**Background**

Control cabinets for ovens, battery equipment and valve systems switch heaters, valves and motors on direct current. Mechanical contacts burn away quickly in that duty. Panel builders need a normally open solid state relay that mounts on a heat sink and is switched by a controller's output.

**Goals**

- Carry 40 A continuously and switch up to 150 V DC. On the customer's 1.5 K/W heat sink in 40 °C air, no semiconductor may pass 125 °C.
- Accept any control supply from 3.5 to 32 V DC and draw no more than 20 mA.
- Show from the front whether the control input is on.
- Let a fitter connect wires or fork lugs without handling loose screws.
- Be finger-safe (IP20) once wired.

**Constraints**

- Volume: 100,000 a year.
- Mounting: a flat heat sink with two M4 screws at 47.6 mm centres, driven from the front, with 9 mm washers. The screws also earth the relay's mounting face.
- Envelope: 50 mm wide, 70 mm long and 40 mm high. Mass: 110 g at most.
- Load connections: copper wire up to 10 mm² (4.1 mm over the strands) or M4 lugs up to 12 mm wide, tightened to 2 N·m. A 10 mm² wire must hold against a 90 N pull.
- Control connections: wires or M3.5 lugs up to 6.5 mm wide, tightened to 1 N·m.
- Insulation: at least 5 mm of air between the bare metal of any two terminals, and 2.5 kV withstood between control side, load side and mounting face.
- Environment: closed cabinets with dust, vibration and occasional condensation. Plastics to UL 94 V-0.
- The maker is a power electronics firm with its own soldering, board assembly, resin dispensing and test lines. Outside suppliers offer machining, castings, extrusions, mouldings, stampings, technical ceramics, turned parts, labels and standard hardware.

**Design reasoning**

**What 40 A and a screwdriver demand**

Heat and terminal torque set most of this design. The sink adds 1.5 K for every watt to 40 °C air, so 125 °C allows less than 57 W even with a perfect path to the sink. Tightening an M4 screw to 2 N·m gives about 2 / (0.2 × 0.004) = 2,500 N of clamping force. Neither that force nor its torque may reach a soldered joint.

**Switching direct current**

1. *Two MOSFET chips in parallel.* A thyristor would not turn off on DC. An IGBT dropping about 1.5 V loses 60 W, which puts the sink alone at 130 °C. I choose 250 V, 20 mΩ chips that lose 15 W each when hot and carrying 20 A. A single chip at the same hot resistance would lose four times that, again 60 W. Two lose 30 W, and the sink reaches 85 °C.

2. *Bare chips on a copper-faced alumina plate.* The ceramic is 40 × 24 × 0.63 mm and insulates the load from the earthed base. Under the chips' own 126 mm², at 24 W/m·K, it adds at most 0.21 K/W, or 6 K. I estimate 0.4 K/W from chip to sink, so the chips run near 40 + 30 × 1.9 = 97 °C. The copper is 0.3 mm thick and stops 1.1 mm short of the ceramic's edge.

3. *Copper links from chips to source pad.* Each is 6 × 0.5 mm and carries 20 A at 6.7 A/mm². The load terminals' legs are 9 × 1.5 mm and carry 40 A at 3 A/mm²; beside the screw hole it is at most 4 A/mm².

4. *A regulator and an isolated gate driver.* A plain series resistor that passes 14 mA from 3.5 V into a 3.3 V circuit would pass about 2 A at 32 V. A regulator holds the current near 14 mA and loses (32 − 3.3) × 0.014 = 0.40 W. The gates must also move fast. A resistive load costs the chips 150 × 40 × t / 6 per edge: 10 mJ in 10 µs, but 1 J in 1 ms, which a weak photovoltaic coupler could well take. The driver therefore makes its own gate supply and locks out when that supply is low.

**Fitting it all on the sink**

5. *Load terminals at one end, control terminals at the other.* All four in one row need 2 × 12 + 2 × 6.5 mm of lug and three 5 mm gaps. That is 52 mm before any wall, and only 50 mm is allowed.

6. *Control board above the power stage.* Side by side, the 24 mm ceramic and 27.2 mm board need 51 mm between the terminal bosses. Even a 70 mm case would leave about 45 mm. Stacked, the relay is 60 mm long and 33.1 mm high.

7. *Aluminium baseplate, 2.5 mm thick.* It weighs 16 g. Copper would weigh 52 g and take the relay from an estimated 89 g to 125 g, over the limit. A tongue at each end carries the metal out under the fixing washers, which would otherwise overhang its edge.

**Keeping the screwdriver away from the solder**

8. *Clamping force stays in metal.* It runs from screw flange through clamp, conductor and terminal to a brass insert. The insert's knurl passes the torque to the housing. A post and staked peg under each insert lead on to the baseplate, and the two peg rows, 44.2 mm apart, react 2 N·m with about 45 N.

9. *Load terminals folded last.* Each must be soldered to the substrate and yet end above a boss of the housing. A finished palm would stop the housing from coming down. The palm therefore stands upright, passes through a slot, and is folded onto its insert after potting. A separate bolted strap would add another joint in the 40 A path.

10. *Captive screws under a removable guard.* As delivered, a clamp stands 5.8 mm open with 2.3 mm of thread engaged. Backed out, the screw leaves its thread after 2.3 mm, while its flange would meet the guard after 2.4 mm. It idles there and cannot jack the guard off, but only by 0.1 mm: the tolerances of screw, insert and guard must be worked out before release. Walls on the housing keep the clamps square. The load entries have thin panels scored into three strips, broken out to suit the conductor. Ring lugs need the guard prised off.

**Two resins**

11. *Soft gel over chips and links, hard epoxy over the rest.* Epoxy directly on the chips would pull on them with every heating cycle. It is needed elsewhere to hold terminals, board, case and plate together. It stops at 10.8 mm above the cooling face, 0.6 mm over the tallest chip package. Of the board's components, only the LED stands out, below a light pipe.

**How the pieces are made**

- Housing, guard and cover: injection moulded in flame-retardant PA6-GF30, with draft, and slides or open steel behind the hooks. The light pipe is moulded in clear polycarbonate.
- Baseplate: blanked from 3 mm strip and nickel plated for soldering. Its back is skimmed to size after potting, because soldering the ceramic bows it.
- Terminals, links and clamps: stamped from strip, each in one thickness, the bent ones with inside radii no smaller than that thickness.
- Copper pads and back foil: blanked, and left bare for bonding to the ceramic.
- Substrate: tape cast, fired and ground as a plain plate.
- Screws and signal pins: cold headed.
- Label, marker strip and thermal pad: die cut.

**Bought in**

- MOSFET chips
- Headed, knurled M4 and M3.5 heat-set inserts
- Electronic components for the board

**Order of assembly**

1. Bond the copper to the ceramic.
2. Stack substrate, chips, links, pins and upright load terminals on the baseplate, and solder them in one reflow.
3. Dose and cure the gel.
4. Heat-set the inserts in the housing. Lower it onto a bead of sealant and stake its four pegs.
5. Drop in the board and the control terminals, solder from the front, and test.
6. Pour and cure the epoxy. Fold the load palms and skim the base.
7. Run in the screws with their clamps staked on.
8. Snap on the guard, drop in the light pipe, and snap on the cover.
9. Apply label, marker strip and thermal pad, then test the insulation.

**Check against the brief**

| Target | Verdict |
|---|---|
| 40 A, 150 V, semiconductors to 125 °C | To be tested; the 250 V chips are estimated at 97 °C. Above an 85 °C sink, the regulator's 0.40 W allows it (125 − 85) / 0.40 = 100 K/W; its actual figure is still to be calculated |
| 3.5 to 32 V, at most 20 mA | To be tested; estimated 14 mA |
| Indicator at the front | Met: LED and light pipe |
| No loose screws with wires or fork lugs | Met: all four are captive, with 8 and 7 mm flanges under the guard's 6.2 mm holes |
| IP20 | To be tested. On a 4.1 mm wire the screw head lies 2.5 mm down; a finger tip of 4 mm radius enters 2.2 mm |
| M4 at 47.6 mm, 9 mm washers | Met: 5.9 mm from hole centre to the nearest wall; the washers bear on the plated baseplate and earth it |
| 50 × 70 × 40 mm | Met: 44.8 × 60 × 33.1 mm |
| 110 g | To be tested; estimated 89 g |
| Wires and lugs | Met: load entries 12.4 mm wide for 12 mm lugs, with (12.4 − 4) / 2 = 4.2 mm beside the screw for a 4.1 mm wire; control entries 7 mm for 6.5 mm lugs |
| 2 and 1 N·m, 90 N pull | To be tested |
| 5 mm of air between terminals | Met: 16.4 mm between 12 mm lugs at their closest |
| 2.5 kV | To be tested. Apart from the barrier inside the driver chip, the thinnest solid insulation is 0.63 mm of alumina to the base and about 1.5 mm of epoxy below the LED's leads |
| UL 94 V-0 | To be tested. The PA6-GF30 is a V-0 grade; the light pipe's polycarbonate, the epoxy, gel, thermal pad and polyester films still need one |
| Dust, vibration, condensation | To be tested. Epoxy covers the power stage and the board, but the screws and clamps stay open to the air |
| 100,000 a year | Processes suit it; not costed |

**Weak spots**

- The relay breaks no short circuit and needs a semiconductor fuse upstream.
- Inductive loads, such as the brief's valves and motors, need an outside freewheel diode. This stays open until the buyer agrees to fit one; otherwise the relay needs a clamp of its own.
- It leaks when off, so it is no isolator.
- A lug needs the whole load entry opened, so its barrel must be sleeved to be finger-safe. The buyer has yet to confirm that.
- A potted unit cannot be repaired.
- The driver's start-up and lockout figures need confirming on samples.

design.py (build123d, millimetres) builds the pieces and their assembly, and ends with product, the parts list, where each made piece names the folder of its shop programs. Its other words: bodies: what moves as one, the first standing still; joins: how the copies of a body hold; joints: a tree, each at 0 in the pose drawn; stops: copies that meet at the end of a range; followers: pushed along until they touch; order: each copy with the way it comes from, and how far; show: about six seconds of the product at work; stands: false if it is held, hung or bolted down; mounted: what a wall, door or bench holds; comes_out: pulls right out; pushed: stays until it is moved on; in_place: wound, tied or threaded where it sits; yearly: how many are made in a year; spec: the ratings, loads, sizes and flows of such a product; tools: tool points with their payload.

FILE: design.py
"""Panel mount solid state relay: control 3.5 to 32 V DC, load 150 V DC 40 A.

Pieces are drawn with the relay on its back: z rises from the face that lies on the heat sink,
+y points to the load terminals. The assembly stands it upright.
Load current: terminal 2, drain pad, two MOSFETs, source links, source pad, terminal 1.
Control current: terminal 3, the board's isolated gate driver and LED, terminal 4.
Gate drive: board, signal pins, gate pads, gate links, MOSFETs.
"""
from functools import cache
from math import radians, tan

from build123d import *


# Case
WIDTH, LENGTH, GUARD_LENGTH, CORNER, EDGE = 44.8, 58, 60, 0.5, 0.3
NOTCH_W, NOTCH_Y = 13.4, 24.6
BACK_Z, SEAM_Z, BEVEL_Z, FACE_Z, SEAT_Z, FRONT_Z = 0.2, 17.2, 18.8, 30, 31, 32.8
DRAFT, CORE_DRAFT = 0.5, 0.7
PLAY, STRIP_PLAY = 0.2, 0.25  # a side: between mouldings, and round stamped metal
LEAN = tan(radians(DRAFT))
GUARD_ROOT = GUARD_LENGTH + 2 * (BEVEL_Z - BACK_Z) * LEAN  # the guard's length, with its draft carried to the back
WALL, GUARD_WALL, END_WALL, INNER_CORNER = 1.8, 1.2, 2, 0.8
DECK_Z = SEAM_Z - WALL
OPENING_W, OPENING_L = 38, 27.8
LEDGE_W, LEDGE_T, LEDGE_Y = 1.3, 1.2, (-12.5, 6.5)
PRY_W, PRY_DEPTH, PRY_H = 6, 1.5, 0.9
GROOVE_W, GROOVE_H, GROOVE_Y, GROOVE_Z = 4.4, 0.8, 17.5, 11.5
FLAT_Y, FLAT_Z = 21.7, (16, 21)
WELL_D, WELL_DEPTH, WELL_FLOOR = 7.5, 0.7, 0.8
STOP_Z = FACE_Z - WELL_DEPTH - WELL_FLOOR
BAY_L, PARTITION_T, PARTITION_Z, LUG_Y = 25.4, 1, 18.6, 15.6
LOAD_ENTRY_W, LOAD_ENTRY_H, CONTROL_ENTRY_H = 12.4, 8, 5.4  # heights above the terminal
PANEL_T, SCORE_T, SCORE_W, PANEL_STRIPS = 0.85, 0.25, 0.6, 3

# Front cover and snap hooks
COVER_W, COVER_L, COVER_R, COVER_EDGE, COVER_Y, SEAT_L = 44.2, 30.8, 5, 0.7, -0.8, 31.3
LEGEND_W, LEGEND_L, LEGEND_R, LEGEND_T = 39.3, 26.4, 2.6, 0.2
LEGEND_Z = FRONT_Z - LEGEND_T
MARKER_W, MARKER_L, MARKER_R, MARKER_T, MARKER_Y = 36.5, 9, 1.5, 0.1, 1.3
WINDOW_W, WINDOW_L, WINDOW_RIM, WINDOW_AT = 4.9, 1.9, 0.3, (15.8, -8.6)  # from the cover's middle
GUARD_HOOK_W, GUARD_HOOK_T, GUARD_BARB, GUARD_RAMP = 10, 1.6, 0.8, 0.6
COVER_HOOK_W, COVER_HOOK_T, COVER_BARB, COVER_CATCH_Z = 16, 1, 0.6, PARTITION_Z - PLAY
PIPE_RIM, PIPE_RIM_T, PIPE_Z = 0.8, 1, 17.5
PIPE_AT, POCKET_Z = (WINDOW_AT[0], WINDOW_AT[1] + COVER_Y), SEAT_Z - PIPE_RIM_T - PLAY

# Terminals
LOAD_X, CONTROL_X, ROW_Y = 14.4, 13.1, 22.1
HEAD_D, HEAD_H, HEAD_EDGE, HEAD_Z = 5.8, 4, 0.5, 25.2
SLOT_W, SLOT_DEPTH = 1.2, 1.2  # ISO 1580, M4
CROSS_W, CROSS_L, CROSS_DEPTH, CROSS_CORE = 0.9, 4.1, 2.3, 1  # takes an ISO 8764 no. 2 bit
SLOT_ANGLES = (-30, 40, 70, 100)
M4, M3_5 = (4, 0.7), (3.5, 0.6)  # ISO metric diameter and pitch
NECK_L, POINT, FLANGE_T = 1.5, 0.4, 0.9
ENGAGED = 2.3  # thread in the insert as delivered; it runs out before the flange meets the guard
CLAMP_T, CLAMP_R, CLAMP_BACK, DENT_W, DENT_DEPTH, TERMINAL_Z = 1.2, 0.6, 7, 0.6, 0.4, 18.2
LIFT, OVERRUN = HEAD_Z - CLAMP_T - TERMINAL_Z, STOP_Z - HEAD_Z - FLANGE_T
LOAD_W, LOAD_T, LOAD_R, LOAD_HOLE, LOAD_LEG, LOAD_TOE = 9, 1.5, 1.8, 4.8, 6.2, 14.2
PALM_W, PALM_L, PALM_GAP = 11.5, 7.8, 0.1  # for a 10 mm2 wire beside the screw, or a lug to 12 wide
CONTROL_W, CONTROL_T, CONTROL_R, CONTROL_HOLE, CONTROL_LEG = 7, 0.8, 1, 4.2, 9.7
TIP, TAIL_W, TAIL_L, TAIL_GAP = 4.5, 1.5, 2.5, 0.5
SCREW_L = {thread: HEAD_Z - TERMINAL_Z + thick + ENGAGED for thread, thick in ((M4, LOAD_T), (M3_5, CONTROL_T))}
GUIDE_Z, CHEEK_T, CHEEK_Y = 27.6, 1.1, (14.9, 27.5)
# Headed heat-set inserts: hole, head and length
LOAD_INSERT, CONTROL_INSERT, INSERT_HEAD = (5.6, 7.1, 4.7), (4.8, 6.3, 5), 0.8
BOSS_WALL, BOSS_WEB, BOSS_Z, CUP_WALL, CUP_Z = 2, 5.4, 11.7, 1.1, 6.8

# Base and power stage
FIXING_PITCH, FIXING_D = 47.6, 5  # SSR module, two M4
PLATE_W, PLATE_L, PLATE_T, PLATE_R, TONGUE_W = 42.5, 55.7, 2.5, 1.3, NOTCH_W - 2 * STRIP_PLAY
POST_D, PEG_D, PEG_HOLE, PEG_SINK = 4, 2.9, 3, 5
PAD_T = 0.2
CERAMIC_W, CERAMIC_L, CERAMIC_T, CERAMIC_Y, BARE_RIM = 40, 24, 0.63, 3.5, 1.1
COPPER_T, COPPER_R, SOURCE_W, DRAIN_W, GATE_PAD_W, GATE_PAD_L = 0.3, 0.5, 12, 18.3, 5.5, 2.8
COPPER_W, COPPER_L = CERAMIC_W - 2 * BARE_RIM, CERAMIC_L - 2 * BARE_RIM
COPPER_Z = PLATE_T + CERAMIC_T + 2 * COPPER_T
DIE_W, DIE_L, DIE_T, DIE_X, DIE_Y = 7, 9, 0.25, 4.7, (-2.1, 7.7)
LINK_Y, GATE_Y = [y - 1 for y in DIE_Y], [y + 3.6 for y in DIE_Y]
LINK_W, LINK_T, LINK_R, ARCH = 6, 0.5, 0.6, 1.2
GATE_LINK_W, GATE_LINK_T, GATE_LINK_R = 0.8, 0.15, 0.3
PIN_D, PIN_H, PIN_POINT, PIN_HEAD_D, PIN_HEAD_T = 1, 5, 0.6, 2.2, 0.4
GATE_PINS, SOURCE_PIN, DRAIN_PIN = [(-4.5, y) for y in GATE_Y], (-8.5, 1.8), (11, 4.5)

# Board and resins
BOARD_W, BOARD_L, BOARD_R, BOARD_T, BOARD_Z = OPENING_W - 0.6, OPENING_L - 0.6, 1, 1, 6.4
PIN_HOLE, TAIL_HOLE = 1.3, 2
TAILS = [(x, CONTROL_LEG - ROW_Y) for x in (CONTROL_X, -CONTROL_X)]
GEL_W, GEL_L, GEL_R, GEL_AT, GEL_Z, POTTING_Z = 20, 20.6, 2, (-0.5, 3), 5.9, 10.8
LED_AT, LED_D, LED_PITCH = (15.6, -8.7), 5.9, 2.54  # under the light pipe, clear of terminal 3
# Packages: length, width and height of the body, and length over the leads
CHIP0603, CHIP0805, SOIC8 = (1.8, 1, 1.2, 2.5), (2.1, 1.4, 1.2, 3), (7.6, 6, 2.8, 12.5)
SOT89, SOD123, SOD323 = (2.6, 4.6, 1.6, 5.4), (2.9, 1.9, 1.2, 4.2), (2, 1.5, 1.1, 3)
# The board's parts: place, turn and package
BOARD_PARTS = {
    "D1": ((7.6, -10.9), 270, SOD123), "D6": ((5, -10.9), 270, SOD123), "C1": ((2.6, -10.45), 270, CHIP0805),
    "U2": ((-1.4, -10.5), 90, SOT89), "C2": ((-5.4, -10.45), 270, CHIP0805), "R1": ((-7.4, -10.3), 270, CHIP0603),
    "C5": ((-9.2, -8.7), 90, CHIP0603), "R2": ((-17.3, -8.7), 90, CHIP0603), "R3": ((10, -7), 0, CHIP0603),
    "U1": ((-13.3, -2.7), 90, SOIC8), "C3": ((-11, 4.7), 0, CHIP0603), "C4": ((-14.1, 4.7), 0, CHIP0603),
    "R7": ((-15.2, 7.5), 0, CHIP0603), "R4": ((-8.5, 6.7), 90, CHIP0603), "D3": ((-6.6, 6.45), 270, SOD323),
    "R5": ((-4.5, 5.4), 270, CHIP0603), "R6": ((-1.5, 8.3), 90, CHIP0603),
    "D4": ((2.2, 7.5), 180, SOD123), "D5": ((7, 7.5), 0, SOD323),
}

# Middle lines of the bent strips, (y, z)
FOOT_Z = COPPER_Z - TERMINAL_Z + LOAD_T / 2
TAIL_Z = BOARD_Z + BOARD_T + TAIL_GAP - TAIL_L - TERMINAL_Z
LOAD_PATH = [(-LOAD_TOE, FOOT_Z), (-LOAD_LEG, FOOT_Z), (-LOAD_LEG, -LOAD_T / 2), (TIP, -LOAD_T / 2)]
CONTROL_PATH = [(-CONTROL_LEG, TAIL_Z), (-CONTROL_LEG, -CONTROL_T / 2), (TIP, -CONTROL_T / 2)]
LINK_PATH = [(y, z + LINK_T / 2) for y, z in
             [(-7.5, DIE_T), (-2, DIE_T), (-1.05, ARCH), (5.9, ARCH), (7.1, 0), (9.5, 0)]]
GATE_LINK_PATH = [(y, z + GATE_LINK_T / 2) for y, z in
                  [(-2.8, DIE_T), (-1.8, DIE_T), (-0.85, ARCH), (-0.3, ARCH), (0.9, 0), (3.2, 0)]]

# Where the copies sit; terminals in the order 1-, 2+, 3+, 4-
LOAD_AT = [Pos(x, ROW_Y) for x in (-LOAD_X, LOAD_X)]
CONTROL_AT = [Pos(x, -ROW_Y) * Rot(Z=180) for x in (CONTROL_X, -CONTROL_X)]
PEG_AT = LOAD_AT + CONTROL_AT
SCREW_AT = [Pos(at.position) * Pos(Z=HEAD_Z) * Rot(Z=a) for at, a in zip(LOAD_AT + CONTROL_AT, SLOT_ANGLES)]
ON_INSERT = Pos(Z=TERMINAL_Z)
UNDER_HEAD = Pos(Z=HEAD_Z - CLAMP_T)
FOIL_AT = Pos(0, CERAMIC_Y, PLATE_T)
CERAMIC_AT = Pos(0, CERAMIC_Y, PLATE_T + COPPER_T)
SOURCE_AT = Pos((SOURCE_W - COPPER_W) / 2, CERAMIC_Y, COPPER_Z - COPPER_T)
DRAIN_AT = Pos((COPPER_W - DRAIN_W) / 2, CERAMIC_Y, COPPER_Z - COPPER_T)
DIE_AT = [Pos(DIE_X, y, COPPER_Z) for y in DIE_Y]
GATE_PAD_AT = [Pos((SOURCE_W - DRAIN_W) / 2, y, COPPER_Z - COPPER_T) for y in GATE_Y]
LINK_AT = [Pos(0, y, COPPER_Z) * Rot(Z=90) for y in LINK_Y]
GATE_LINK_AT = [Pos(0, y, COPPER_Z) * Rot(Z=90) for y in GATE_Y]
PIN_AT = [Pos(*at, COPPER_Z) for at in (*GATE_PINS, SOURCE_PIN, DRAIN_PIN)]
BOARD_AT = Pos(Z=BOARD_Z)
UPRIGHT = Pos(0, FACE_Z, GUARD_LENGTH / 2) * Rot(X=90)
BOTH_WAYS = (Rot(Z=0), Rot(Z=180))
STANDING = (Align.CENTER, Align.CENTER, Align.MIN)
OUTWARD, INWARD = (Align.CENTER, Align.MIN), (Align.CENTER, Align.MAX)


def level(z):
    return Plane.XY.offset(z)


def mirrored(half):
    """A whole outline from the corners (x, y, radius) of its right half."""
    return half + [(-x, y, r) for x, y, r in reversed(half)]


def rounded_outline(corners):
    with BuildSketch() as outline:
        Polygon(*[c[:2] for c in corners], align=None)
        for x, y, r in corners:
            fillet(outline.vertices().sort_by_distance((x, y, 0))[0], r)
    return outline.sketch


def case_block(z0, z1, length, inset=0, edge=0, draft=DRAFT):
    """The notched, drafted shape of the case between two levels, or the room inside a wall."""
    corner = INNER_CORNER if inset else CORNER
    inset += (z0 - BACK_Z) * tan(radians(draft))
    with BuildPart() as block:
        with BuildSketch(level(z0)) as outline:
            Rectangle(WIDTH - 2 * inset, length - 2 * inset)
            with Locations((0, 2 * NOTCH_Y), (0, -2 * NOTCH_Y)):
                SlotCenterToCenter(2 * NOTCH_Y, NOTCH_W + 2 * inset, rotation=90, mode=Mode.SUBTRACT)
            rows = outline.vertices().group_by(Axis.Y)
            fillet(rows[0] + rows[-1], corner)
        extrude(amount=z1 - z0, taper=draft)
        if edge:
            fillet(block.edges().group_by(Axis.Z)[-1], edge)
    return block.part


def housing_room():
    return case_block(BACK_Z, DECK_Z, LENGTH, WALL, CORNER, CORE_DRAFT)


def guard_room():
    return case_block(SEAM_Z, FACE_Z - GUARD_WALL, GUARD_ROOT - 2 * (END_WALL - GUARD_WALL), GUARD_WALL, EDGE)


def bent_strip(path, width, thick, radius):
    with BuildPart() as strip:
        with BuildLine(Plane.YZ) as middle:
            FilletPolyline(*path, radius=radius + thick / 2)
        start, then = (Vector(0, *p) for p in path[:2])
        with BuildSketch(Plane(start, x_dir=(1, 0, 0), z_dir=then - start)):
            Rectangle(width, thick)
        sweep(path=middle.line)
    return strip.part


def hook(span, catch_z, width, thick, barb, ramp=0):
    """A snap arm at the +x side of an opening, with a 1:2 lead-in; a barb with a ramp lets go when pulled."""
    x, crest_z = (span - PLAY) / 2, catch_z - ramp
    tip_z = crest_z - 0.3 - 2 * (barb + 0.1)
    lean = (SEAT_Z - tip_z) * LEAN
    with BuildPart() as arm:
        with BuildSketch(Plane.XZ):
            Polygon((x - lean, SEAT_Z), (x - thick - lean, SEAT_Z), (x - thick, tip_z), (x - 0.1, tip_z),
                    (x + barb, crest_z - 0.3), (x + barb, crest_z), (x, catch_z), align=None)
        extrude(amount=width, both=True)
        with BuildSketch(level(SEAT_Z)):
            Rectangle(WIDTH, width)
        extrude(amount=tip_z - SEAT_Z, taper=DRAFT, mode=Mode.INTERSECT)
    return arm.part


def notch_flats():
    """Shallow flats across the seam, on both walls of each notch."""
    with BuildPart() as flats:
        with Locations(*BOTH_WAYS), Locations((0, FLAT_Y, FLAT_Z[0])):
            Box(NOTCH_W + 0.2, NOTCH_Y - FLAT_Y, FLAT_Z[1] - FLAT_Z[0], align=(Align.CENTER, Align.MIN, Align.MIN))
    return flats.part


def rebate():
    """The baseplate's seat in the housing"""
    with BuildPart() as seat:
        with BuildSketch(level(BACK_Z)):
            RectangleRounded(PLATE_W + 2 * STRIP_PLAY, PLATE_L + 2 * STRIP_PLAY, PLATE_R)
        extrude(amount=PLATE_T - BACK_Z, taper=DRAFT)
    return seat.part


def board_well():
    """The board's way in from the front, down to its ledges"""
    with BuildPart() as well:
        with BuildSketch(level(SEAM_Z)):
            with Locations((0, COVER_Y)):
                Rectangle(OPENING_W, OPENING_L)
        extrude(amount=BOARD_Z - SEAM_Z, taper=DRAFT)
    return well.part


def insert_holes():
    """Blind holes that the inserts melt into, deep enough for the screws' tips"""
    with BuildPart() as holes:
        with BuildSketch(level(SEAM_Z)):
            for places, (hole, *_) in ((LOAD_AT, LOAD_INSERT), (CONTROL_AT, CONTROL_INSERT)):
                with Locations(*places):
                    Circle(hole / 2)
        extrude(amount=BOSS_Z - SEAM_Z)
        extrude(holes.faces().group_by(Axis.Z)[0], amount=BOSS_Z - CUP_Z - CUP_WALL, taper=3)
    return holes.part


@cache
def housing_body():
    """The housing without its pegs."""
    guide_y, slot_w = -CLAMP_BACK - PLAY, PALM_W + 2 * STRIP_PLAY
    with BuildPart() as housing:
        add(case_block(BACK_Z, SEAM_Z, LENGTH))
        add(housing_room(), mode=Mode.SUBTRACT)
        add(notch_flats(), mode=Mode.SUBTRACT)
        with Locations(*BOTH_WAYS), Locations((0, GROOVE_Y, GROOVE_Z)):
            Box(GROOVE_W, WALL, GROOVE_H, align=(Align.CENTER, Align.MIN, Align.CENTER), mode=Mode.SUBTRACT)
        add(rebate(), mode=Mode.SUBTRACT)
        # Slot for the blade that prises off the guard
        with Locations((WIDTH / 2, 0, SEAM_Z)):
            Box(2 * PRY_DEPTH, PRY_W, 2 * PRY_H, mode=Mode.SUBTRACT)
        # Four stepped ribs guide the board and carry it
        with BuildSketch(level(DECK_Z)):
            with Locations(*[(0, y) for y in LEDGE_Y]):
                Rectangle(WIDTH - WALL, LEDGE_T)
            Rectangle(OPENING_W - 2 * LEDGE_W, LENGTH, mode=Mode.SUBTRACT)
        extrude(amount=BOARD_Z - LEDGE_T - DECK_Z, taper=DRAFT)
        add(board_well(), mode=Mode.SUBTRACT)
        # Lugs that locate the guard
        with BuildSketch(level(SEAM_Z)):
            with Locations((0, LUG_Y), (0, -LUG_Y)):
                Rectangle(5, 1.5)
        extrude(amount=1.5, taper=5)
        # Each load terminal rises through a slot and is folded into a recess
        with Locations(*LOAD_AT):
            for length, z in ((LOAD_T + LOAD_R, DECK_Z - CORNER),
                              (TIP + 2 * STRIP_PLAY - guide_y, TERMINAL_Z - LOAD_T - PALM_GAP)):
                with Locations((0, guide_y, z)):
                    Box(slot_w, length, SEAM_Z - z, align=(*OUTWARD, Align.MIN), mode=Mode.SUBTRACT)
        # Each insert has a boss that is tied to the nearest walls, a cup that keeps the resin off the screw,
        # and a post down to the baseplate; a load boss reaches back to the leg, as the fold's anvil
        with BuildSketch(level(DECK_Z)):
            with Locations(*LOAD_AT):
                Rectangle(BOSS_WEB, LOAD_LEG - LOAD_T / 2 - STRIP_PLAY, align=INWARD)
            with Locations(*PEG_AT):
                Rectangle(BOSS_WEB, (LENGTH - WALL) / 2 - ROW_Y, align=OUTWARD)
            with Locations((0, -ROW_Y - BOSS_WALL / 2)), GridLocations(NOTCH_W + 3 * WALL, 0, 2, 1):
                Rectangle(2 * WALL, 2 * BOSS_WALL)
            for places, (hole, *_) in ((LOAD_AT, LOAD_INSERT), (CONTROL_AT, CONTROL_INSERT)):
                with Locations(*places):
                    Circle(hole / 2 + BOSS_WALL)
        extrude(amount=BOSS_Z - DECK_Z, taper=1)
        for places, thick, (hole, head, _) in ((LOAD_AT, LOAD_T, LOAD_INSERT), (CONTROL_AT, CONTROL_T, CONTROL_INSERT)):
            with BuildSketch(level(BOSS_Z)):
                with Locations(*places):
                    Circle(hole / 2 + CUP_WALL)
            extrude(amount=CUP_Z - BOSS_Z, taper=3)
            with BuildSketch(level(SEAM_Z)):
                with Locations(*places):
                    Circle(head / 2 + PLAY)
                    Rectangle(2 * BOSS_WALL, hole / 2 + BOSS_WALL, align=INWARD)
            extrude(amount=TERMINAL_Z - thick - INSERT_HEAD - SEAM_Z, mode=Mode.SUBTRACT)
        with BuildSketch(level(CUP_Z)):
            with Locations(*PEG_AT):
                Circle(POST_D / 2)
        extrude(amount=PLATE_T - CUP_Z, taper=DRAFT)
        add(insert_holes(), mode=Mode.SUBTRACT)
        # Guides keep the clamps square over their whole lift: a wall behind each load clamp,
        # which also stops the wire, and a cheek on both sides of each control clamp
        with BuildSketch(level(SEAM_Z)):
            with Locations(*LOAD_AT), Locations((0, guide_y - WALL / 2)):
                Rectangle(slot_w, WALL)
            with Locations(*CONTROL_AT), Locations((0, CHEEK_Y[0] - ROW_Y)):
                with GridLocations(CONTROL_W + 2 * PLAY + CHEEK_T, 0, 2, 1):
                    Rectangle(CHEEK_T, CHEEK_Y[1] - CHEEK_Y[0], align=OUTWARD)
        extrude(amount=GUIDE_Z - SEAM_Z, taper=DRAFT)
    return housing.part


def staked_peg():
    """It passes the baseplate, and is hot staked into the countersink, short of the cooling face"""
    r, sink = PEG_D / 2, PEG_SINK / 2
    with BuildPart() as peg:
        with BuildSketch(Plane.XZ):
            Polygon((0, BACK_Z), (sink - BACK_Z, BACK_Z), (r, sink - r), (r, PLATE_T), (0, PLATE_T), align=None)
        revolve()
    return peg.part


@cache
def make_housing():
    with BuildPart() as housing:
        add(housing_body())
        with Locations(*PEG_AT):
            add(staked_peg())
    return housing.part


def cable_entries():
    """Open doorways at the control end. At the load end a thin panel, scored from inside into strips:
    the fitter breaks out one for a thin wire, two for a thick one, all for a lug"""
    end = GUARD_LENGTH / 2 - ROW_Y
    with BuildPart() as entries:
        with BuildSketch(level(SEAM_Z)):
            with Locations(*CONTROL_AT), Locations((0, end + 1)):
                Rectangle(CONTROL_W, 4, align=INWARD)
        extrude(amount=TERMINAL_Z + CONTROL_ENTRY_H - SEAM_Z, taper=DRAFT)
        with BuildSketch(level(SEAM_Z)):
            with Locations(*LOAD_AT):
                with Locations((0, end - PANEL_T)):
                    Rectangle(LOAD_ENTRY_W, 3, align=INWARD)
                with Locations((0, end - SCORE_T)):
                    with GridLocations((LOAD_ENTRY_W - SCORE_W) / PANEL_STRIPS, 0, PANEL_STRIPS + 1, 1):
                        Rectangle(SCORE_W, 2, align=INWARD)
        extrude(amount=TERMINAL_Z + LOAD_ENTRY_H - SEAM_Z, taper=DRAFT)
    return entries.part


def hook_windows():
    """Open steel behind the guard's hooks"""
    inner, outer = OPENING_W / 2 - GUARD_HOOK_T / 2, WIDTH / 2 - GUARD_WALL
    with BuildPart() as windows:
        with BuildSketch(level(SEAT_Z)):
            with GridLocations(inner + outer, 0, 2, 1):
                Rectangle(outer - inner, GUARD_HOOK_W + 0.6)
        extrude(amount=DECK_Z - GUARD_RAMP - SEAT_Z, taper=DRAFT)
    return windows.part


def end_slopes():
    """The guard's ends stand proud of the housing, and slope back to it."""
    foot = LENGTH / 2 - (SEAM_Z - BACK_Z) * LEAN
    far = GUARD_LENGTH - foot
    with BuildPart() as slopes:
        with BuildSketch(Plane.YZ):
            Polygon((foot, SEAM_Z), (far + 1, SEAM_Z), (far, 2 * BEVEL_Z - SEAM_Z), align=None)
            mirror(about=Plane.YZ)
        extrude(amount=WIDTH, both=True)
    return slopes.part


def wells():
    with BuildPart() as bores:
        with BuildSketch(level(FACE_Z)):
            with Locations(*LOAD_AT, *CONTROL_AT):
                Circle(WELL_D / 2)
        extrude(amount=-WELL_DEPTH, taper=1)
    return bores.part


def make_finger_guard():
    ceiling = FACE_Z - GUARD_WALL
    with BuildPart() as guard:
        add(case_block(SEAM_Z, FACE_Z, GUARD_ROOT, edge=EDGE))
        add(end_slopes(), mode=Mode.SUBTRACT)
        # Raised seat for the cover
        with BuildSketch(level(ceiling)):
            with Locations((0, COVER_Y)):
                RectangleRounded(COVER_W, SEAT_L, COVER_R)
        extrude(amount=SEAT_Z - ceiling)
        add(guard_room(), mode=Mode.SUBTRACT)
        add(notch_flats(), mode=Mode.SUBTRACT)
        add(cable_entries(), mode=Mode.SUBTRACT)
        # Partitions that stop the wires and catch the cover's hooks
        with BuildSketch(level(ceiling)):
            with Locations((0, COVER_Y)), GridLocations(0, BAY_L + PARTITION_T, 1, 2):
                Rectangle(WIDTH - 2 * GUARD_WALL, PARTITION_T)
        extrude(amount=PARTITION_Z - ceiling, taper=DRAFT)
        # Screw wells; their floors guide the heads, and keep a screw that has left its thread
        with BuildSketch(level(ceiling)):
            with Locations(*LOAD_AT, *CONTROL_AT):
                Circle(WELL_D / 2 + 1)
        extrude(amount=STOP_Z - ceiling, taper=5)
        add(wells(), mode=Mode.SUBTRACT)
        with Locations(*LOAD_AT, *CONTROL_AT):
            Hole(HEAD_D / 2 + PLAY)
        # Openings for the cover's hooks and the light pipe, and a pocket for the pipe's rim
        with BuildSketch(level(ceiling)):
            with Locations((0, COVER_Y)):
                Rectangle(COVER_HOOK_W + 2 * PLAY, BAY_L)
            Rectangle(WIDTH, GUARD_HOOK_W, mode=Mode.SUBTRACT)
            with Locations(PIPE_AT):
                add(window(PLAY))
        extrude(amount=SEAT_Z - ceiling, mode=Mode.SUBTRACT)
        with BuildSketch(level(POCKET_Z)):
            with Locations(PIPE_AT):
                add(window(PIPE_RIM + PLAY))
        extrude(amount=SEAT_Z - POCKET_Z, mode=Mode.SUBTRACT)
        # Two hooks catch under the housing's ridges
        add(hook_windows(), mode=Mode.SUBTRACT)
        with Locations(*BOTH_WAYS):
            add(hook(OPENING_W, DECK_Z, GUARD_HOOK_W, GUARD_HOOK_T, GUARD_BARB, GUARD_RAMP))
    return guard.part


def window(margin=0):
    """The indicator's oblong, with a margin all round."""
    with BuildSketch() as oblong:
        SlotOverall(WINDOW_W + 2 * margin, WINDOW_L + 2 * margin)
    return oblong.sketch


def make_front_cover():
    with BuildPart() as cover:
        with BuildSketch(level(SEAT_Z)):
            RectangleRounded(COVER_W, COVER_L, COVER_R)
        extrude(amount=FRONT_Z - SEAT_Z, taper=2)
        fillet(cover.edges().group_by(Axis.Z)[-1], COVER_EDGE)
        with BuildSketch(level(FRONT_Z)):
            RectangleRounded(LEGEND_W + 2 * PLAY, LEGEND_L + 2 * PLAY, LEGEND_R)
        extrude(amount=-LEGEND_T, mode=Mode.SUBTRACT)
        with BuildSketch(level(SEAT_Z)):
            with Locations(WINDOW_AT):
                add(window(WINDOW_RIM / 2))
        extrude(amount=FRONT_Z - SEAT_Z, mode=Mode.SUBTRACT)
        # Two hooks, whose roots locate it in the guard
        with Locations(Rot(Z=90), Rot(Z=-90)):
            add(hook(BAY_L, COVER_CATCH_Z, COVER_HOOK_W, COVER_HOOK_T, COVER_BARB))
    return cover.part


def make_light_pipe():
    """z = 0 is the back of the rim, which is shut in between guard and cover."""
    with BuildPart() as pipe:
        extrude(window(), amount=FRONT_Z - POCKET_Z)
        chamfer(pipe.edges().group_by(Axis.Z)[-1], 0.25)
        # Rim, and stem down to the LED
        extrude(window(PIPE_RIM), amount=PIPE_RIM_T)
        extrude(window(), amount=PIPE_Z - POCKET_Z, taper=DRAFT)
    return pipe.part


def flat(width, length, radius, thick):
    with BuildPart() as sheet:
        with BuildSketch():
            RectangleRounded(width, length, radius)
        extrude(amount=thick)
    return sheet.part


def make_legend():
    """Self-adhesive rating label, cut out round the indicator."""
    with BuildPart() as legend:
        with BuildSketch():
            RectangleRounded(LEGEND_W, LEGEND_L, LEGEND_R)
            with Locations(WINDOW_AT):
                add(window(WINDOW_RIM), mode=Mode.SUBTRACT)
        extrude(amount=LEGEND_T)
    return legend.part


def make_marker_strip():
    """Self-adhesive strip on which the fitter writes the circuit's name."""
    return flat(MARKER_W, MARKER_L, MARKER_R, MARKER_T)


def make_back_foil():
    return flat(COPPER_W, COPPER_L, COPPER_R, COPPER_T)


def make_source_pad():
    return flat(SOURCE_W, COPPER_L, COPPER_R, COPPER_T)


def make_drain_pad():
    return flat(DRAIN_W, COPPER_L, COPPER_R, COPPER_T)


def make_gate_pad():
    return flat(GATE_PAD_W, GATE_PAD_L, COPPER_R, COPPER_T)


def make_substrate():
    with BuildPart() as ceramic:
        with BuildSketch():
            Rectangle(CERAMIC_W, CERAMIC_L)
        extrude(amount=CERAMIC_T)
    return ceramic.part


def make_mosfet():
    """Bare die: drain on the back; the source, and the gate in one corner, are solderable on top."""
    with BuildPart() as die:
        with BuildSketch():
            Rectangle(DIE_W, DIE_L)
        extrude(amount=DIE_T)
    return die.part


def plate_corners():
    top = [(PLATE_W / 2, PLATE_L / 2, PLATE_R), (TONGUE_W / 2, PLATE_L / 2, 0.4), (TONGUE_W / 2, LENGTH / 2, 0.5)]
    return mirrored([(x, -y, r) for x, y, r in reversed(top)] + top)


def base_sheet(thick):
    """The SSR module's footprint; a tongue fills each notch of the housing."""
    with BuildPart() as plate:
        with BuildSketch():
            add(rounded_outline(plate_corners()))
            with GridLocations(0, FIXING_PITCH, 1, 2):
                Circle(FIXING_D / 2, mode=Mode.SUBTRACT)
        extrude(amount=thick)
    return plate.part


def make_baseplate():
    with BuildPart() as plate:
        add(base_sheet(PLATE_T))
        # Holes for the housing's pegs, countersunk from the back
        with Locations(*PEG_AT), Locations(Rot(X=180)):
            CounterSinkHole(PEG_HOLE / 2, PEG_SINK / 2, counter_sink_angle=90)
    return plate.part


def make_thermal_pad():
    return base_sheet(PAD_T)


def make_source_link():
    return bent_strip(LINK_PATH, LINK_W, LINK_T, LINK_R)


def make_gate_link():
    return bent_strip(GATE_LINK_PATH, GATE_LINK_W, GATE_LINK_T, GATE_LINK_R)


def pin_profile():
    r, head_r = PIN_D / 2, PIN_HEAD_D / 2
    return [(0, 0), (head_r, 0), (head_r, PIN_HEAD_T), (r, PIN_HEAD_T), (r, PIN_H - PIN_POINT), (0.55 * r, PIN_H), (0, PIN_H)]


def make_signal_pin():
    """It stands on its head for soldering, and its point finds the board's hole."""
    with BuildPart() as pin:
        with BuildSketch(Plane.XZ):
            Polygon(*pin_profile(), align=None)
        revolve()
    return pin.part


def load_strap(path):
    """The strap's last leg widens to a palm, pierced for the screw."""
    knee, tip = (Vector(0, *p) for p in path[-2:])
    along = (tip - knee).normalized()
    palm = Plane(tip - along * TIP, x_dir=(1, 0, 0), z_dir=Vector(1, 0, 0).cross(along))
    with BuildPart() as strap:
        add(bent_strip(path, LOAD_W, LOAD_T, LOAD_R))
        with BuildSketch(palm):
            with Locations((0, TIP - PALM_L / 2)):
                Rectangle(PALM_W, PALM_L)
        extrude(amount=LOAD_T / 2, both=True)
        with Locations(palm):
            Hole(LOAD_HOLE / 2, LOAD_T)
    return strap.part


def make_load_terminal():
    """Soldered to the substrate while its palm stands upright, and folded onto its insert after potting."""
    return load_strap(LOAD_PATH)


def make_control_terminal():
    with BuildPart() as terminal:
        add(bent_strip(CONTROL_PATH, CONTROL_W, CONTROL_T, CONTROL_R))
        Hole(CONTROL_HOLE / 2, CONTROL_T)
        # Solder tail on the leg; its shoulders stay clear of the board
        with BuildSketch(Plane.XZ):
            with Locations((0, TAIL_Z)), GridLocations(CONTROL_W + TAIL_W, 0, 2, 1):
                Rectangle(CONTROL_W, 2 * TAIL_L)
        extrude(amount=2 * CONTROL_LEG, mode=Mode.SUBTRACT)
    return terminal.part


def neck(thread):
    """The diameter of the groove under the head, in which the clamp rides."""
    return thread[0] - thread[1]


def cross_outline():
    """The driver's recess; its wings have flat floors"""
    arm, half = CROSS_L / 2, CROSS_W / 2
    wing = ((CROSS_CORE, -half), (arm, -half), (arm, half), (CROSS_CORE, half))
    return [(a * u - b * v, b * u + a * v) for a, b in ((1, 0), (0, 1), (-1, 0), (0, -1)) for u, v in wing]


def terminal_screw(thread):
    """z = 0 is the face under the head. Its flange backs the clamp over the wire"""
    r, neck_r, flange_r, tip = thread[0] / 2, neck(thread) / 2, thread[0], -SCREW_L[thread]
    with BuildPart() as screw:
        with BuildSketch(Plane.XZ):
            Polygon((0, tip), (r - POINT, tip), (r, tip + POINT), (r, -NECK_L), (neck_r, -NECK_L),
                    (neck_r, 0), (flange_r, 0), (flange_r, FLANGE_T), (HEAD_D / 2, FLANGE_T),
                    (HEAD_D / 2, HEAD_H), (0, HEAD_H), align=None)
        revolve()
        fillet(screw.edges().group_by(Axis.Z)[-1], HEAD_EDGE)
        with BuildSketch(level(HEAD_H)):
            Polygon(*cross_outline(), align=None)
        extrude(amount=-CROSS_DEPTH, mode=Mode.SUBTRACT)
        with BuildSketch(level(HEAD_H)):
            Rectangle(2 * HEAD_D, SLOT_W)
        extrude(amount=-SLOT_DEPTH, mode=Mode.SUBTRACT)
    return screw.part


def make_load_screw():
    return terminal_screw(M4)


def make_control_screw():
    return terminal_screw(M3_5)


def clamp_corners(width):
    return mirrored([(width / 2, -CLAMP_BACK, CLAMP_R), (width / 2, TIP, CLAMP_R)])


def clamp_plate(width, hole):
    with BuildPart() as plate:
        with BuildSketch():
            add(rounded_outline(clamp_corners(width)))
            Circle(hole / 2, mode=Mode.SUBTRACT)
        extrude(amount=CLAMP_T)
    return plate.part


def wire_clamp(width, thread):
    """A flat plate as wide as its terminal. A ring dent closes its hole round the screw's neck, so the screw lifts it."""
    r = thread[0] / 2 + PLAY
    with BuildPart() as clamp:
        add(clamp_plate(width, neck(thread) + PLAY))
        with BuildSketch():
            Circle(r + DENT_W)
            Circle(r, mode=Mode.SUBTRACT)
        extrude(amount=DENT_DEPTH, mode=Mode.SUBTRACT)
    return clamp.part


def make_load_clamp():
    return wire_clamp(PALM_W, M4)


def make_control_clamp():
    return wire_clamp(CONTROL_W, M3_5)


def insert(thread, hole, head, length):
    """The terminal lies on z = 0. The knurl, which melts 0.3 into the hole's wall, is left undrawn"""
    with BuildPart() as bush:
        with BuildSketch():
            Circle(hole / 2)
        extrude(amount=-length)
        with BuildSketch():
            Circle(head / 2)
        extrude(amount=-INSERT_HEAD)
        Hole(thread[0] / 2)
    return bush.part


def make_load_insert():
    return insert(M4, *LOAD_INSERT)


def make_control_insert():
    return insert(M3_5, *CONTROL_INSERT)


def board_outline():
    with BuildSketch() as outline:
        with Locations((0, COVER_Y)):
            RectangleRounded(BOARD_W, BOARD_L, BOARD_R)
    return outline.sketch


def make_control_board():
    """It drops through the housing's opening onto the pins; every joint lies open to the front."""
    with BuildPart() as board:
        with BuildSketch():
            add(board_outline())
            with Locations(*GATE_PINS, SOURCE_PIN, DRAIN_PIN):
                Circle(PIN_HOLE / 2, mode=Mode.SUBTRACT)
            with Locations(*TAILS):
                Circle(TAIL_HOLE / 2, mode=Mode.SUBTRACT)
        extrude(amount=BOARD_T)
    return board.part


@cache
def power_stage():
    """All that is soldered onto the baseplate."""
    return [FOIL_AT * make_back_foil(), CERAMIC_AT * make_substrate(),
            SOURCE_AT * make_source_pad(), DRAIN_AT * make_drain_pad(), *[at * make_gate_pad() for at in GATE_PAD_AT],
            *[at * make_mosfet() for at in DIE_AT], *[at * make_source_link() for at in LINK_AT],
            *[at * make_gate_link() for at in GATE_LINK_AT], *[at * make_signal_pin() for at in PIN_AT],
            *[at * ON_INSERT * make_load_terminal() for at in LOAD_AT]]


def gel_mound():
    with BuildPart() as mound:
        with BuildSketch(level(COPPER_Z - COPPER_T)):
            with Locations(GEL_AT):
                RectangleRounded(GEL_W, GEL_L, GEL_R)
        extrude(amount=GEL_Z - COPPER_Z + COPPER_T, taper=10)
    return mound.part


def make_gel():
    """A soft coat that buries the chips and both kinds of link, so that the epoxy has no hold on them."""
    with BuildPart() as gel:
        add(gel_mound())
        for part in power_stage():
            add(part, mode=Mode.SUBTRACT)
    return gel.part


def board_bulk():
    with BuildPart() as bulk:
        extrude(board_outline(), BOARD_T)
        for package in sorted({package for *_, package in BOARD_PARTS.values()}):
            length, width, height, span = package
            with Locations(*[Pos(*at, BOARD_T) * Rot(Z=turn) for at, turn, kind in BOARD_PARTS.values() if kind == package]):
                Box(length, width, height, align=STANDING)
                Box(span, width, 0.4, align=STANDING)
        with Locations((*LED_AT, BOARD_T + 1)):
            Cylinder(LED_D / 2, LED_D, align=STANDING)
        with Locations((*LED_AT, BOARD_T / 2)), GridLocations(LED_PITCH, 0, 2, 1):
            Cylinder(0.9, BOARD_T + 2.4)
    return bulk.part


def make_potting():
    """Hard from the baseplate to above the board's parts: it bonds case, plate and terminals into one block."""
    buried = [housing_body(), insert_holes(), gel_mound(), *power_stage(),
              *[at * ON_INSERT * make_control_terminal() for at in CONTROL_AT], BOARD_AT * board_bulk()]
    with BuildPart() as fill:
        add(case_block(PLATE_T, POTTING_Z, LENGTH, WALL, draft=CORE_DRAFT))
        for part in buried:
            add(part, mode=Mode.SUBTRACT)
    return fill.part


if __name__ == "__main__":
    assembly = Compound(children=[
        UPRIGHT * make_baseplate(),  # Baseplate-1
        UPRIGHT * Pos(Z=-PAD_T) * make_thermal_pad(),  # Thermal pad-1
        UPRIGHT * FOIL_AT * make_back_foil(),  # Back foil-1
        UPRIGHT * CERAMIC_AT * make_substrate(),  # Substrate-1
        UPRIGHT * SOURCE_AT * make_source_pad(),  # Source pad-1
        UPRIGHT * DRAIN_AT * make_drain_pad(),  # Drain pad-1
        *[UPRIGHT * at * make_gate_pad() for at in GATE_PAD_AT],  # Gate pad
        *[UPRIGHT * at * make_mosfet() for at in DIE_AT],  # MOSFET
        *[UPRIGHT * at * make_source_link() for at in LINK_AT],  # Source link
        *[UPRIGHT * at * make_gate_link() for at in GATE_LINK_AT],  # Gate link
        *[UPRIGHT * at * make_signal_pin() for at in PIN_AT],  # Signal pin
        UPRIGHT * make_housing(),  # Housing-1
        UPRIGHT * BOARD_AT * make_control_board(),  # Control board-1
        *[UPRIGHT * at * Pos(Z=TERMINAL_Z - LOAD_T) * make_load_insert() for at in LOAD_AT],  # Load insert
        *[UPRIGHT * at * Pos(Z=TERMINAL_Z - CONTROL_T) * make_control_insert() for at in CONTROL_AT],  # Control insert
        *[UPRIGHT * at * ON_INSERT * make_load_terminal() for at in LOAD_AT],  # Load terminal
        *[UPRIGHT * at * ON_INSERT * make_control_terminal() for at in CONTROL_AT],  # Control terminal
        UPRIGHT * make_gel(),  # Gel-1
        UPRIGHT * make_potting(),  # Potting-1
        *[UPRIGHT * at * make_load_screw() for at in SCREW_AT[:2]],  # Load screw
        *[UPRIGHT * at * make_control_screw() for at in SCREW_AT[2:]],  # Control screw
        *[UPRIGHT * at * UNDER_HEAD * make_load_clamp() for at in LOAD_AT],  # Load clamp
        *[UPRIGHT * at * UNDER_HEAD * make_control_clamp() for at in CONTROL_AT],  # Control clamp
        UPRIGHT * make_finger_guard(),  # Finger guard-1
        UPRIGHT * Pos(0, COVER_Y) * make_front_cover(),  # Front cover-1
        UPRIGHT * Pos(*PIPE_AT, POCKET_Z) * make_light_pipe(),  # Light pipe-1
        UPRIGHT * Pos(0, COVER_Y, LEGEND_Z) * make_legend(),  # Legend-1
        UPRIGHT * Pos(0, MARKER_Y, FRONT_Z) * make_marker_strip(),  # Marker strip-1
    ])

FRONT, BEHIND = [0, -1, 0], [0, 1, 0]
NYLON = ("PA6-GF30 V0", "#303744 plastic")
MADE = {
    "Housing": NYLON, "Finger guard": NYLON, "Front cover": NYLON,
    "Light pipe": ("PC", "clear"),
    "Legend": ("polyester film", "#20242e plastic"), "Marker strip": ("polyester film", "#dcdcd8 plastic"),
    "Baseplate": ("aluminium 1050-H14", "nickel"),
    "Thermal pad": ("silicone", "grey rubber"),  # a filled grade that conducts heat
    "Substrate": ("ceramic Al2O3", "white ceramic"),
    "Back foil": ("copper ETP", "copper"), "Source pad": ("copper ETP", "copper"),
    "Drain pad": ("copper ETP", "copper"), "Gate pad": ("copper ETP", "copper"),
    "Source link": ("copper ETP", "copper"), "Gate link": ("copper ETP", "copper"),
    "Signal pin": ("brass C260", "tin"),
    "Load terminal": ("copper ETP", "tin"), "Control terminal": ("brass C260", "tin"),
    "Load screw": ("bolt steel 23MnB4", "zinc steel"), "Control screw": ("bolt steel 23MnB4", "zinc steel"),
    "Load clamp": ("steel DC01", "zinc steel"), "Control clamp": ("steel DC01", "zinc steel"),
    "Control board": ("FR4", "green plastic"),
    "Gel": ("silicone gel", "clear"), "Potting": ("cast epoxy", "black plastic"),
}
PIECES = {name: {"folder": name.lower().replace(" ", "_"), "material": material, "finish": finish}
          for name, (material, finish) in MADE.items()}
for name in ("Housing", "Load terminal", "Load clamp", "Control clamp"):
    PIECES[name]["set"] = True
for kind, (d, pitch), (_, _, length) in (("Load", M4, LOAD_INSERT), ("Control", M3_5, CONTROL_INSERT)):
    PIECES[f"{kind} screw"]["threads"] = [
        {"male": True, "d": d, "pitch": pitch, "from": [0, 0, -NECK_L], "to": [0, 0, -SCREW_L[d, pitch]]}]
    PIECES[f"{kind} insert"] = {
        "bought": f"heat-set insert M{d} x {length}, headed and knurled", "material": "brass C360", "finish": "brass",
        "threads": [{"male": False, "d": d, "pitch": pitch, "from": [0, 0, 0], "to": [0, 0, -length]}]}

# Each terminal: number, screw, clamp, plate, pitch, a point of its axis
POLES = [(n, f"{kind} screw-{k}", f"{kind} clamp-{k}", f"{kind} terminal-{k}", thread[1],
          list((UPRIGHT * SCREW_AT[n - 1]).position))
         for n, kind, k, thread in ((1, "Load", 1, M4), (2, "Load", 2, M4), (3, "Control", 1, M3_5), (4, "Control", 2, M3_5))]
SHUT, OUT = ({f"screw {n}": round(360 * travel / pitch) for n, _, _, _, pitch, _ in POLES} for travel in (LIFT, -OVERRUN))


def put(*copies, way=FRONT):
    return {"put": list(copies), "from": way, "travel": 35}


product = {
    "name": "Panel mount solid state relay, 150 V DC 40 A",
    "yearly": 100000,
    "pieces": {
        **PIECES,
        # The watts are what each chip loses, hot, when the relay carries 40 A
        "MOSFET": {"bought": "N-channel MOSFET chip 250 V 20 mOhm 15 W, 9 x 7, solderable top",
                   "material": "silicon", "finish": "dark grey plastic", "grams": 0.04},
    },
    "bodies": {"case": [], **{f"screw {n}": [screw] for n, screw, *_ in POLES},
               **{f"clamp {n}": [clamp] for n, _, clamp, *_ in POLES}},
    # Braze, solder and adhesive are drawn without thickness
    # "glue" on gel and potting: the resin itself cures onto what it covers
    "joins": [
        *[[copper, "Substrate-1", "braze"]
          for copper in ("Back foil-1", "Source pad-1", "Drain pad-1", "Gate pad-1", "Gate pad-2")],
        ["Back foil-1", "Baseplate-1", "solder"],  # onto the nickel coat
        *[join for k in (1, 2) for join in (
            [f"MOSFET-{k}", "Drain pad-1", "solder"],
            [f"Source link-{k}", f"MOSFET-{k}", "solder"],
            [f"Source link-{k}", "Source pad-1", "solder"],
            [f"Gate link-{k}", f"MOSFET-{k}", "solder"],
            [f"Gate link-{k}", f"Gate pad-{k}", "solder"],
            [f"Signal pin-{k}", f"Gate pad-{k}", "solder"],
            [f"Load insert-{k}", "Housing-1", "press"],  # pressed in hot: the nylon flows into the knurl
            [f"Control insert-{k}", "Housing-1", "press"],  # likewise
            [f"Control terminal-{k}", "Control board-1", "solder"],
            [f"Control terminal-{k}", "Potting-1", "glue"],
            [f"Load terminal-{k}", "Potting-1", "glue"])],
        ["Signal pin-3", "Source pad-1", "solder"], ["Signal pin-4", "Drain pad-1", "solder"],
        *[[f"Signal pin-{k}", "Control board-1", "solder"] for k in (1, 2, 3, 4)],
        ["Load terminal-1", "Source pad-1", "solder"], ["Load terminal-2", "Drain pad-1", "solder"],
        ["Housing-1", "Baseplate-1", "stake"],  # four pegs, one under each terminal
        ["Housing-1", "Baseplate-1", "glue"],  # a bead of silicone sealant in the rebate holds in the resin
        ["Gel-1", "Drain pad-1", "glue"],
        *[["Potting-1", other, "glue"] for other in ("Baseplate-1", "Housing-1", "Control board-1")],
        ["Finger guard-1", "Housing-1", "snap"],  # ramped barbs: it is prised off, with the cover, for a ring lug
        ["Front cover-1", "Finger guard-1", "snap"],
        ["Thermal pad-1", "Baseplate-1", "glue"],
        ["Legend-1", "Front cover-1", "glue"], ["Marker strip-1", "Legend-1", "glue"],
    ],
    # Backed out, a screw leaves its thread and idles, captive under the guard;
    # with the guard off it comes right out with its clamp, for a ring lug
    "joints": [joint for n, _, _, _, pitch, at in POLES for joint in (
        {"name": f"screw {n}", "type": "screw", "on": "case", "moves": f"screw {n}", "at": at, "axis": BEHIND,
         "pitch": pitch, "range": [OUT[f"screw {n}"], SHUT[f"screw {n}"]], "comes_out": True},
        {"name": f"clamp {n}", "type": "slide", "on": "case", "moves": f"clamp {n}", "at": at, "axis": BEHIND,
         "range": [-OVERRUN, LIFT]})],
    "followers": [{"joint": f"clamp {n}", "between": [clamp, screw], "pushed": True} for n, screw, clamp, *_ in POLES],
    # In use the conductor, which is undrawn, stops the clamp short of the terminal
    "stops": [stop for n, screw, clamp, plate, *_ in POLES for stop in (
        {"joint": f"screw {n}", "at": OUT[f"screw {n}"], "between": [screw, "Finger guard-1"]},
        {"joint": f"clamp {n}", "at": LIFT, "between": [clamp, plate]})],
    "order": [
        # A graphite nest locates the copper on the ceramic in the furnace
        {"group": "substrate", "steps": [
            {"put": ["Back foil-1"]}, put("Substrate-1"), put("Source pad-1", "Drain pad-1", "Gate pad-1", "Gate pad-2")]},
        # The power stage is stacked in a jig on the peg holes and soldered in one reflow, before any plastic is on
        {"put": ["Baseplate-1"]},
        put("@substrate"),
        put("MOSFET-1", "MOSFET-2"),
        put("Source link-1", "Source link-2", "Gate link-1", "Gate link-2"),
        put(*[f"Signal pin-{k}" for k in (1, 2, 3, 4)]),
        put("Load terminal-1", "Load terminal-2"),
        {"put": ["Gel-1"], "in_place": "poured"},
        # The housing comes down over the upright load terminals
        {"group": "housing", "steps": [
            {"put": ["Housing-1"]}, put("Load insert-1", "Load insert-2", "Control insert-1", "Control insert-2")]},
        put("@housing"),
        put("Control board-1"),
        put("Control terminal-1", "Control terminal-2"),
        {"put": ["Potting-1"], "in_place": "poured"},
        # Each clamp is staked on its screw, which is then turned into its insert
        *[step for n, screw, clamp, *_ in POLES for step in (
            {"group": f"screw and clamp {n}", "steps": [{"put": [screw]}, put(clamp, way=BEHIND)]},
            put(f"@screw and clamp {n}"))],
        put("Finger guard-1"),
        put("Light pipe-1"),
        put("Front cover-1"),
        put("Legend-1"),
        put("Marker strip-1"),
        put("Thermal pad-1", way=BEHIND),
    ],
    "show": [{"move": {screw: angle - 360 for screw, angle in SHUT.items()}, "seconds": 3},
             {"light": True, "seconds": 1.2}, {"light": False, "seconds": 0.6}, {"light": True, "seconds": 1.2}],
    "stands": False,
    "mounted": ["Baseplate-1"],
    "spec": {"size": [WIDTH, FRONT_Z + PAD_T, GUARD_LENGTH],
             "grams": 89,
             "volts": 150, "amps": 40, "hz": 0,  # the load side; the control side takes 3.5 to 32 V
             "ka": 5,  # only behind an outside semiconductor fuse; the relay breaks no short circuit
             "watts_lost": 30, "cooling": "baseplate on a heat sink",
             "ip": 20,  # once wired, with the screws tightened and the guard on
             "loads": [{"joint": "screw 1", "newton_metres": 2}, {"joint": "screw 3", "newton_metres": 1},
                       {"on": "Load terminal-1", "newtons": 90, "way": [0, 0, 1]}],  # IEC 60947-1 pull on 10 mm2
             "mates": [["Baseplate-1", "module SSR"]],
             "swap": {"pull": FRONT, "grip": "Housing-1", "live": False, "tools": True}},
}
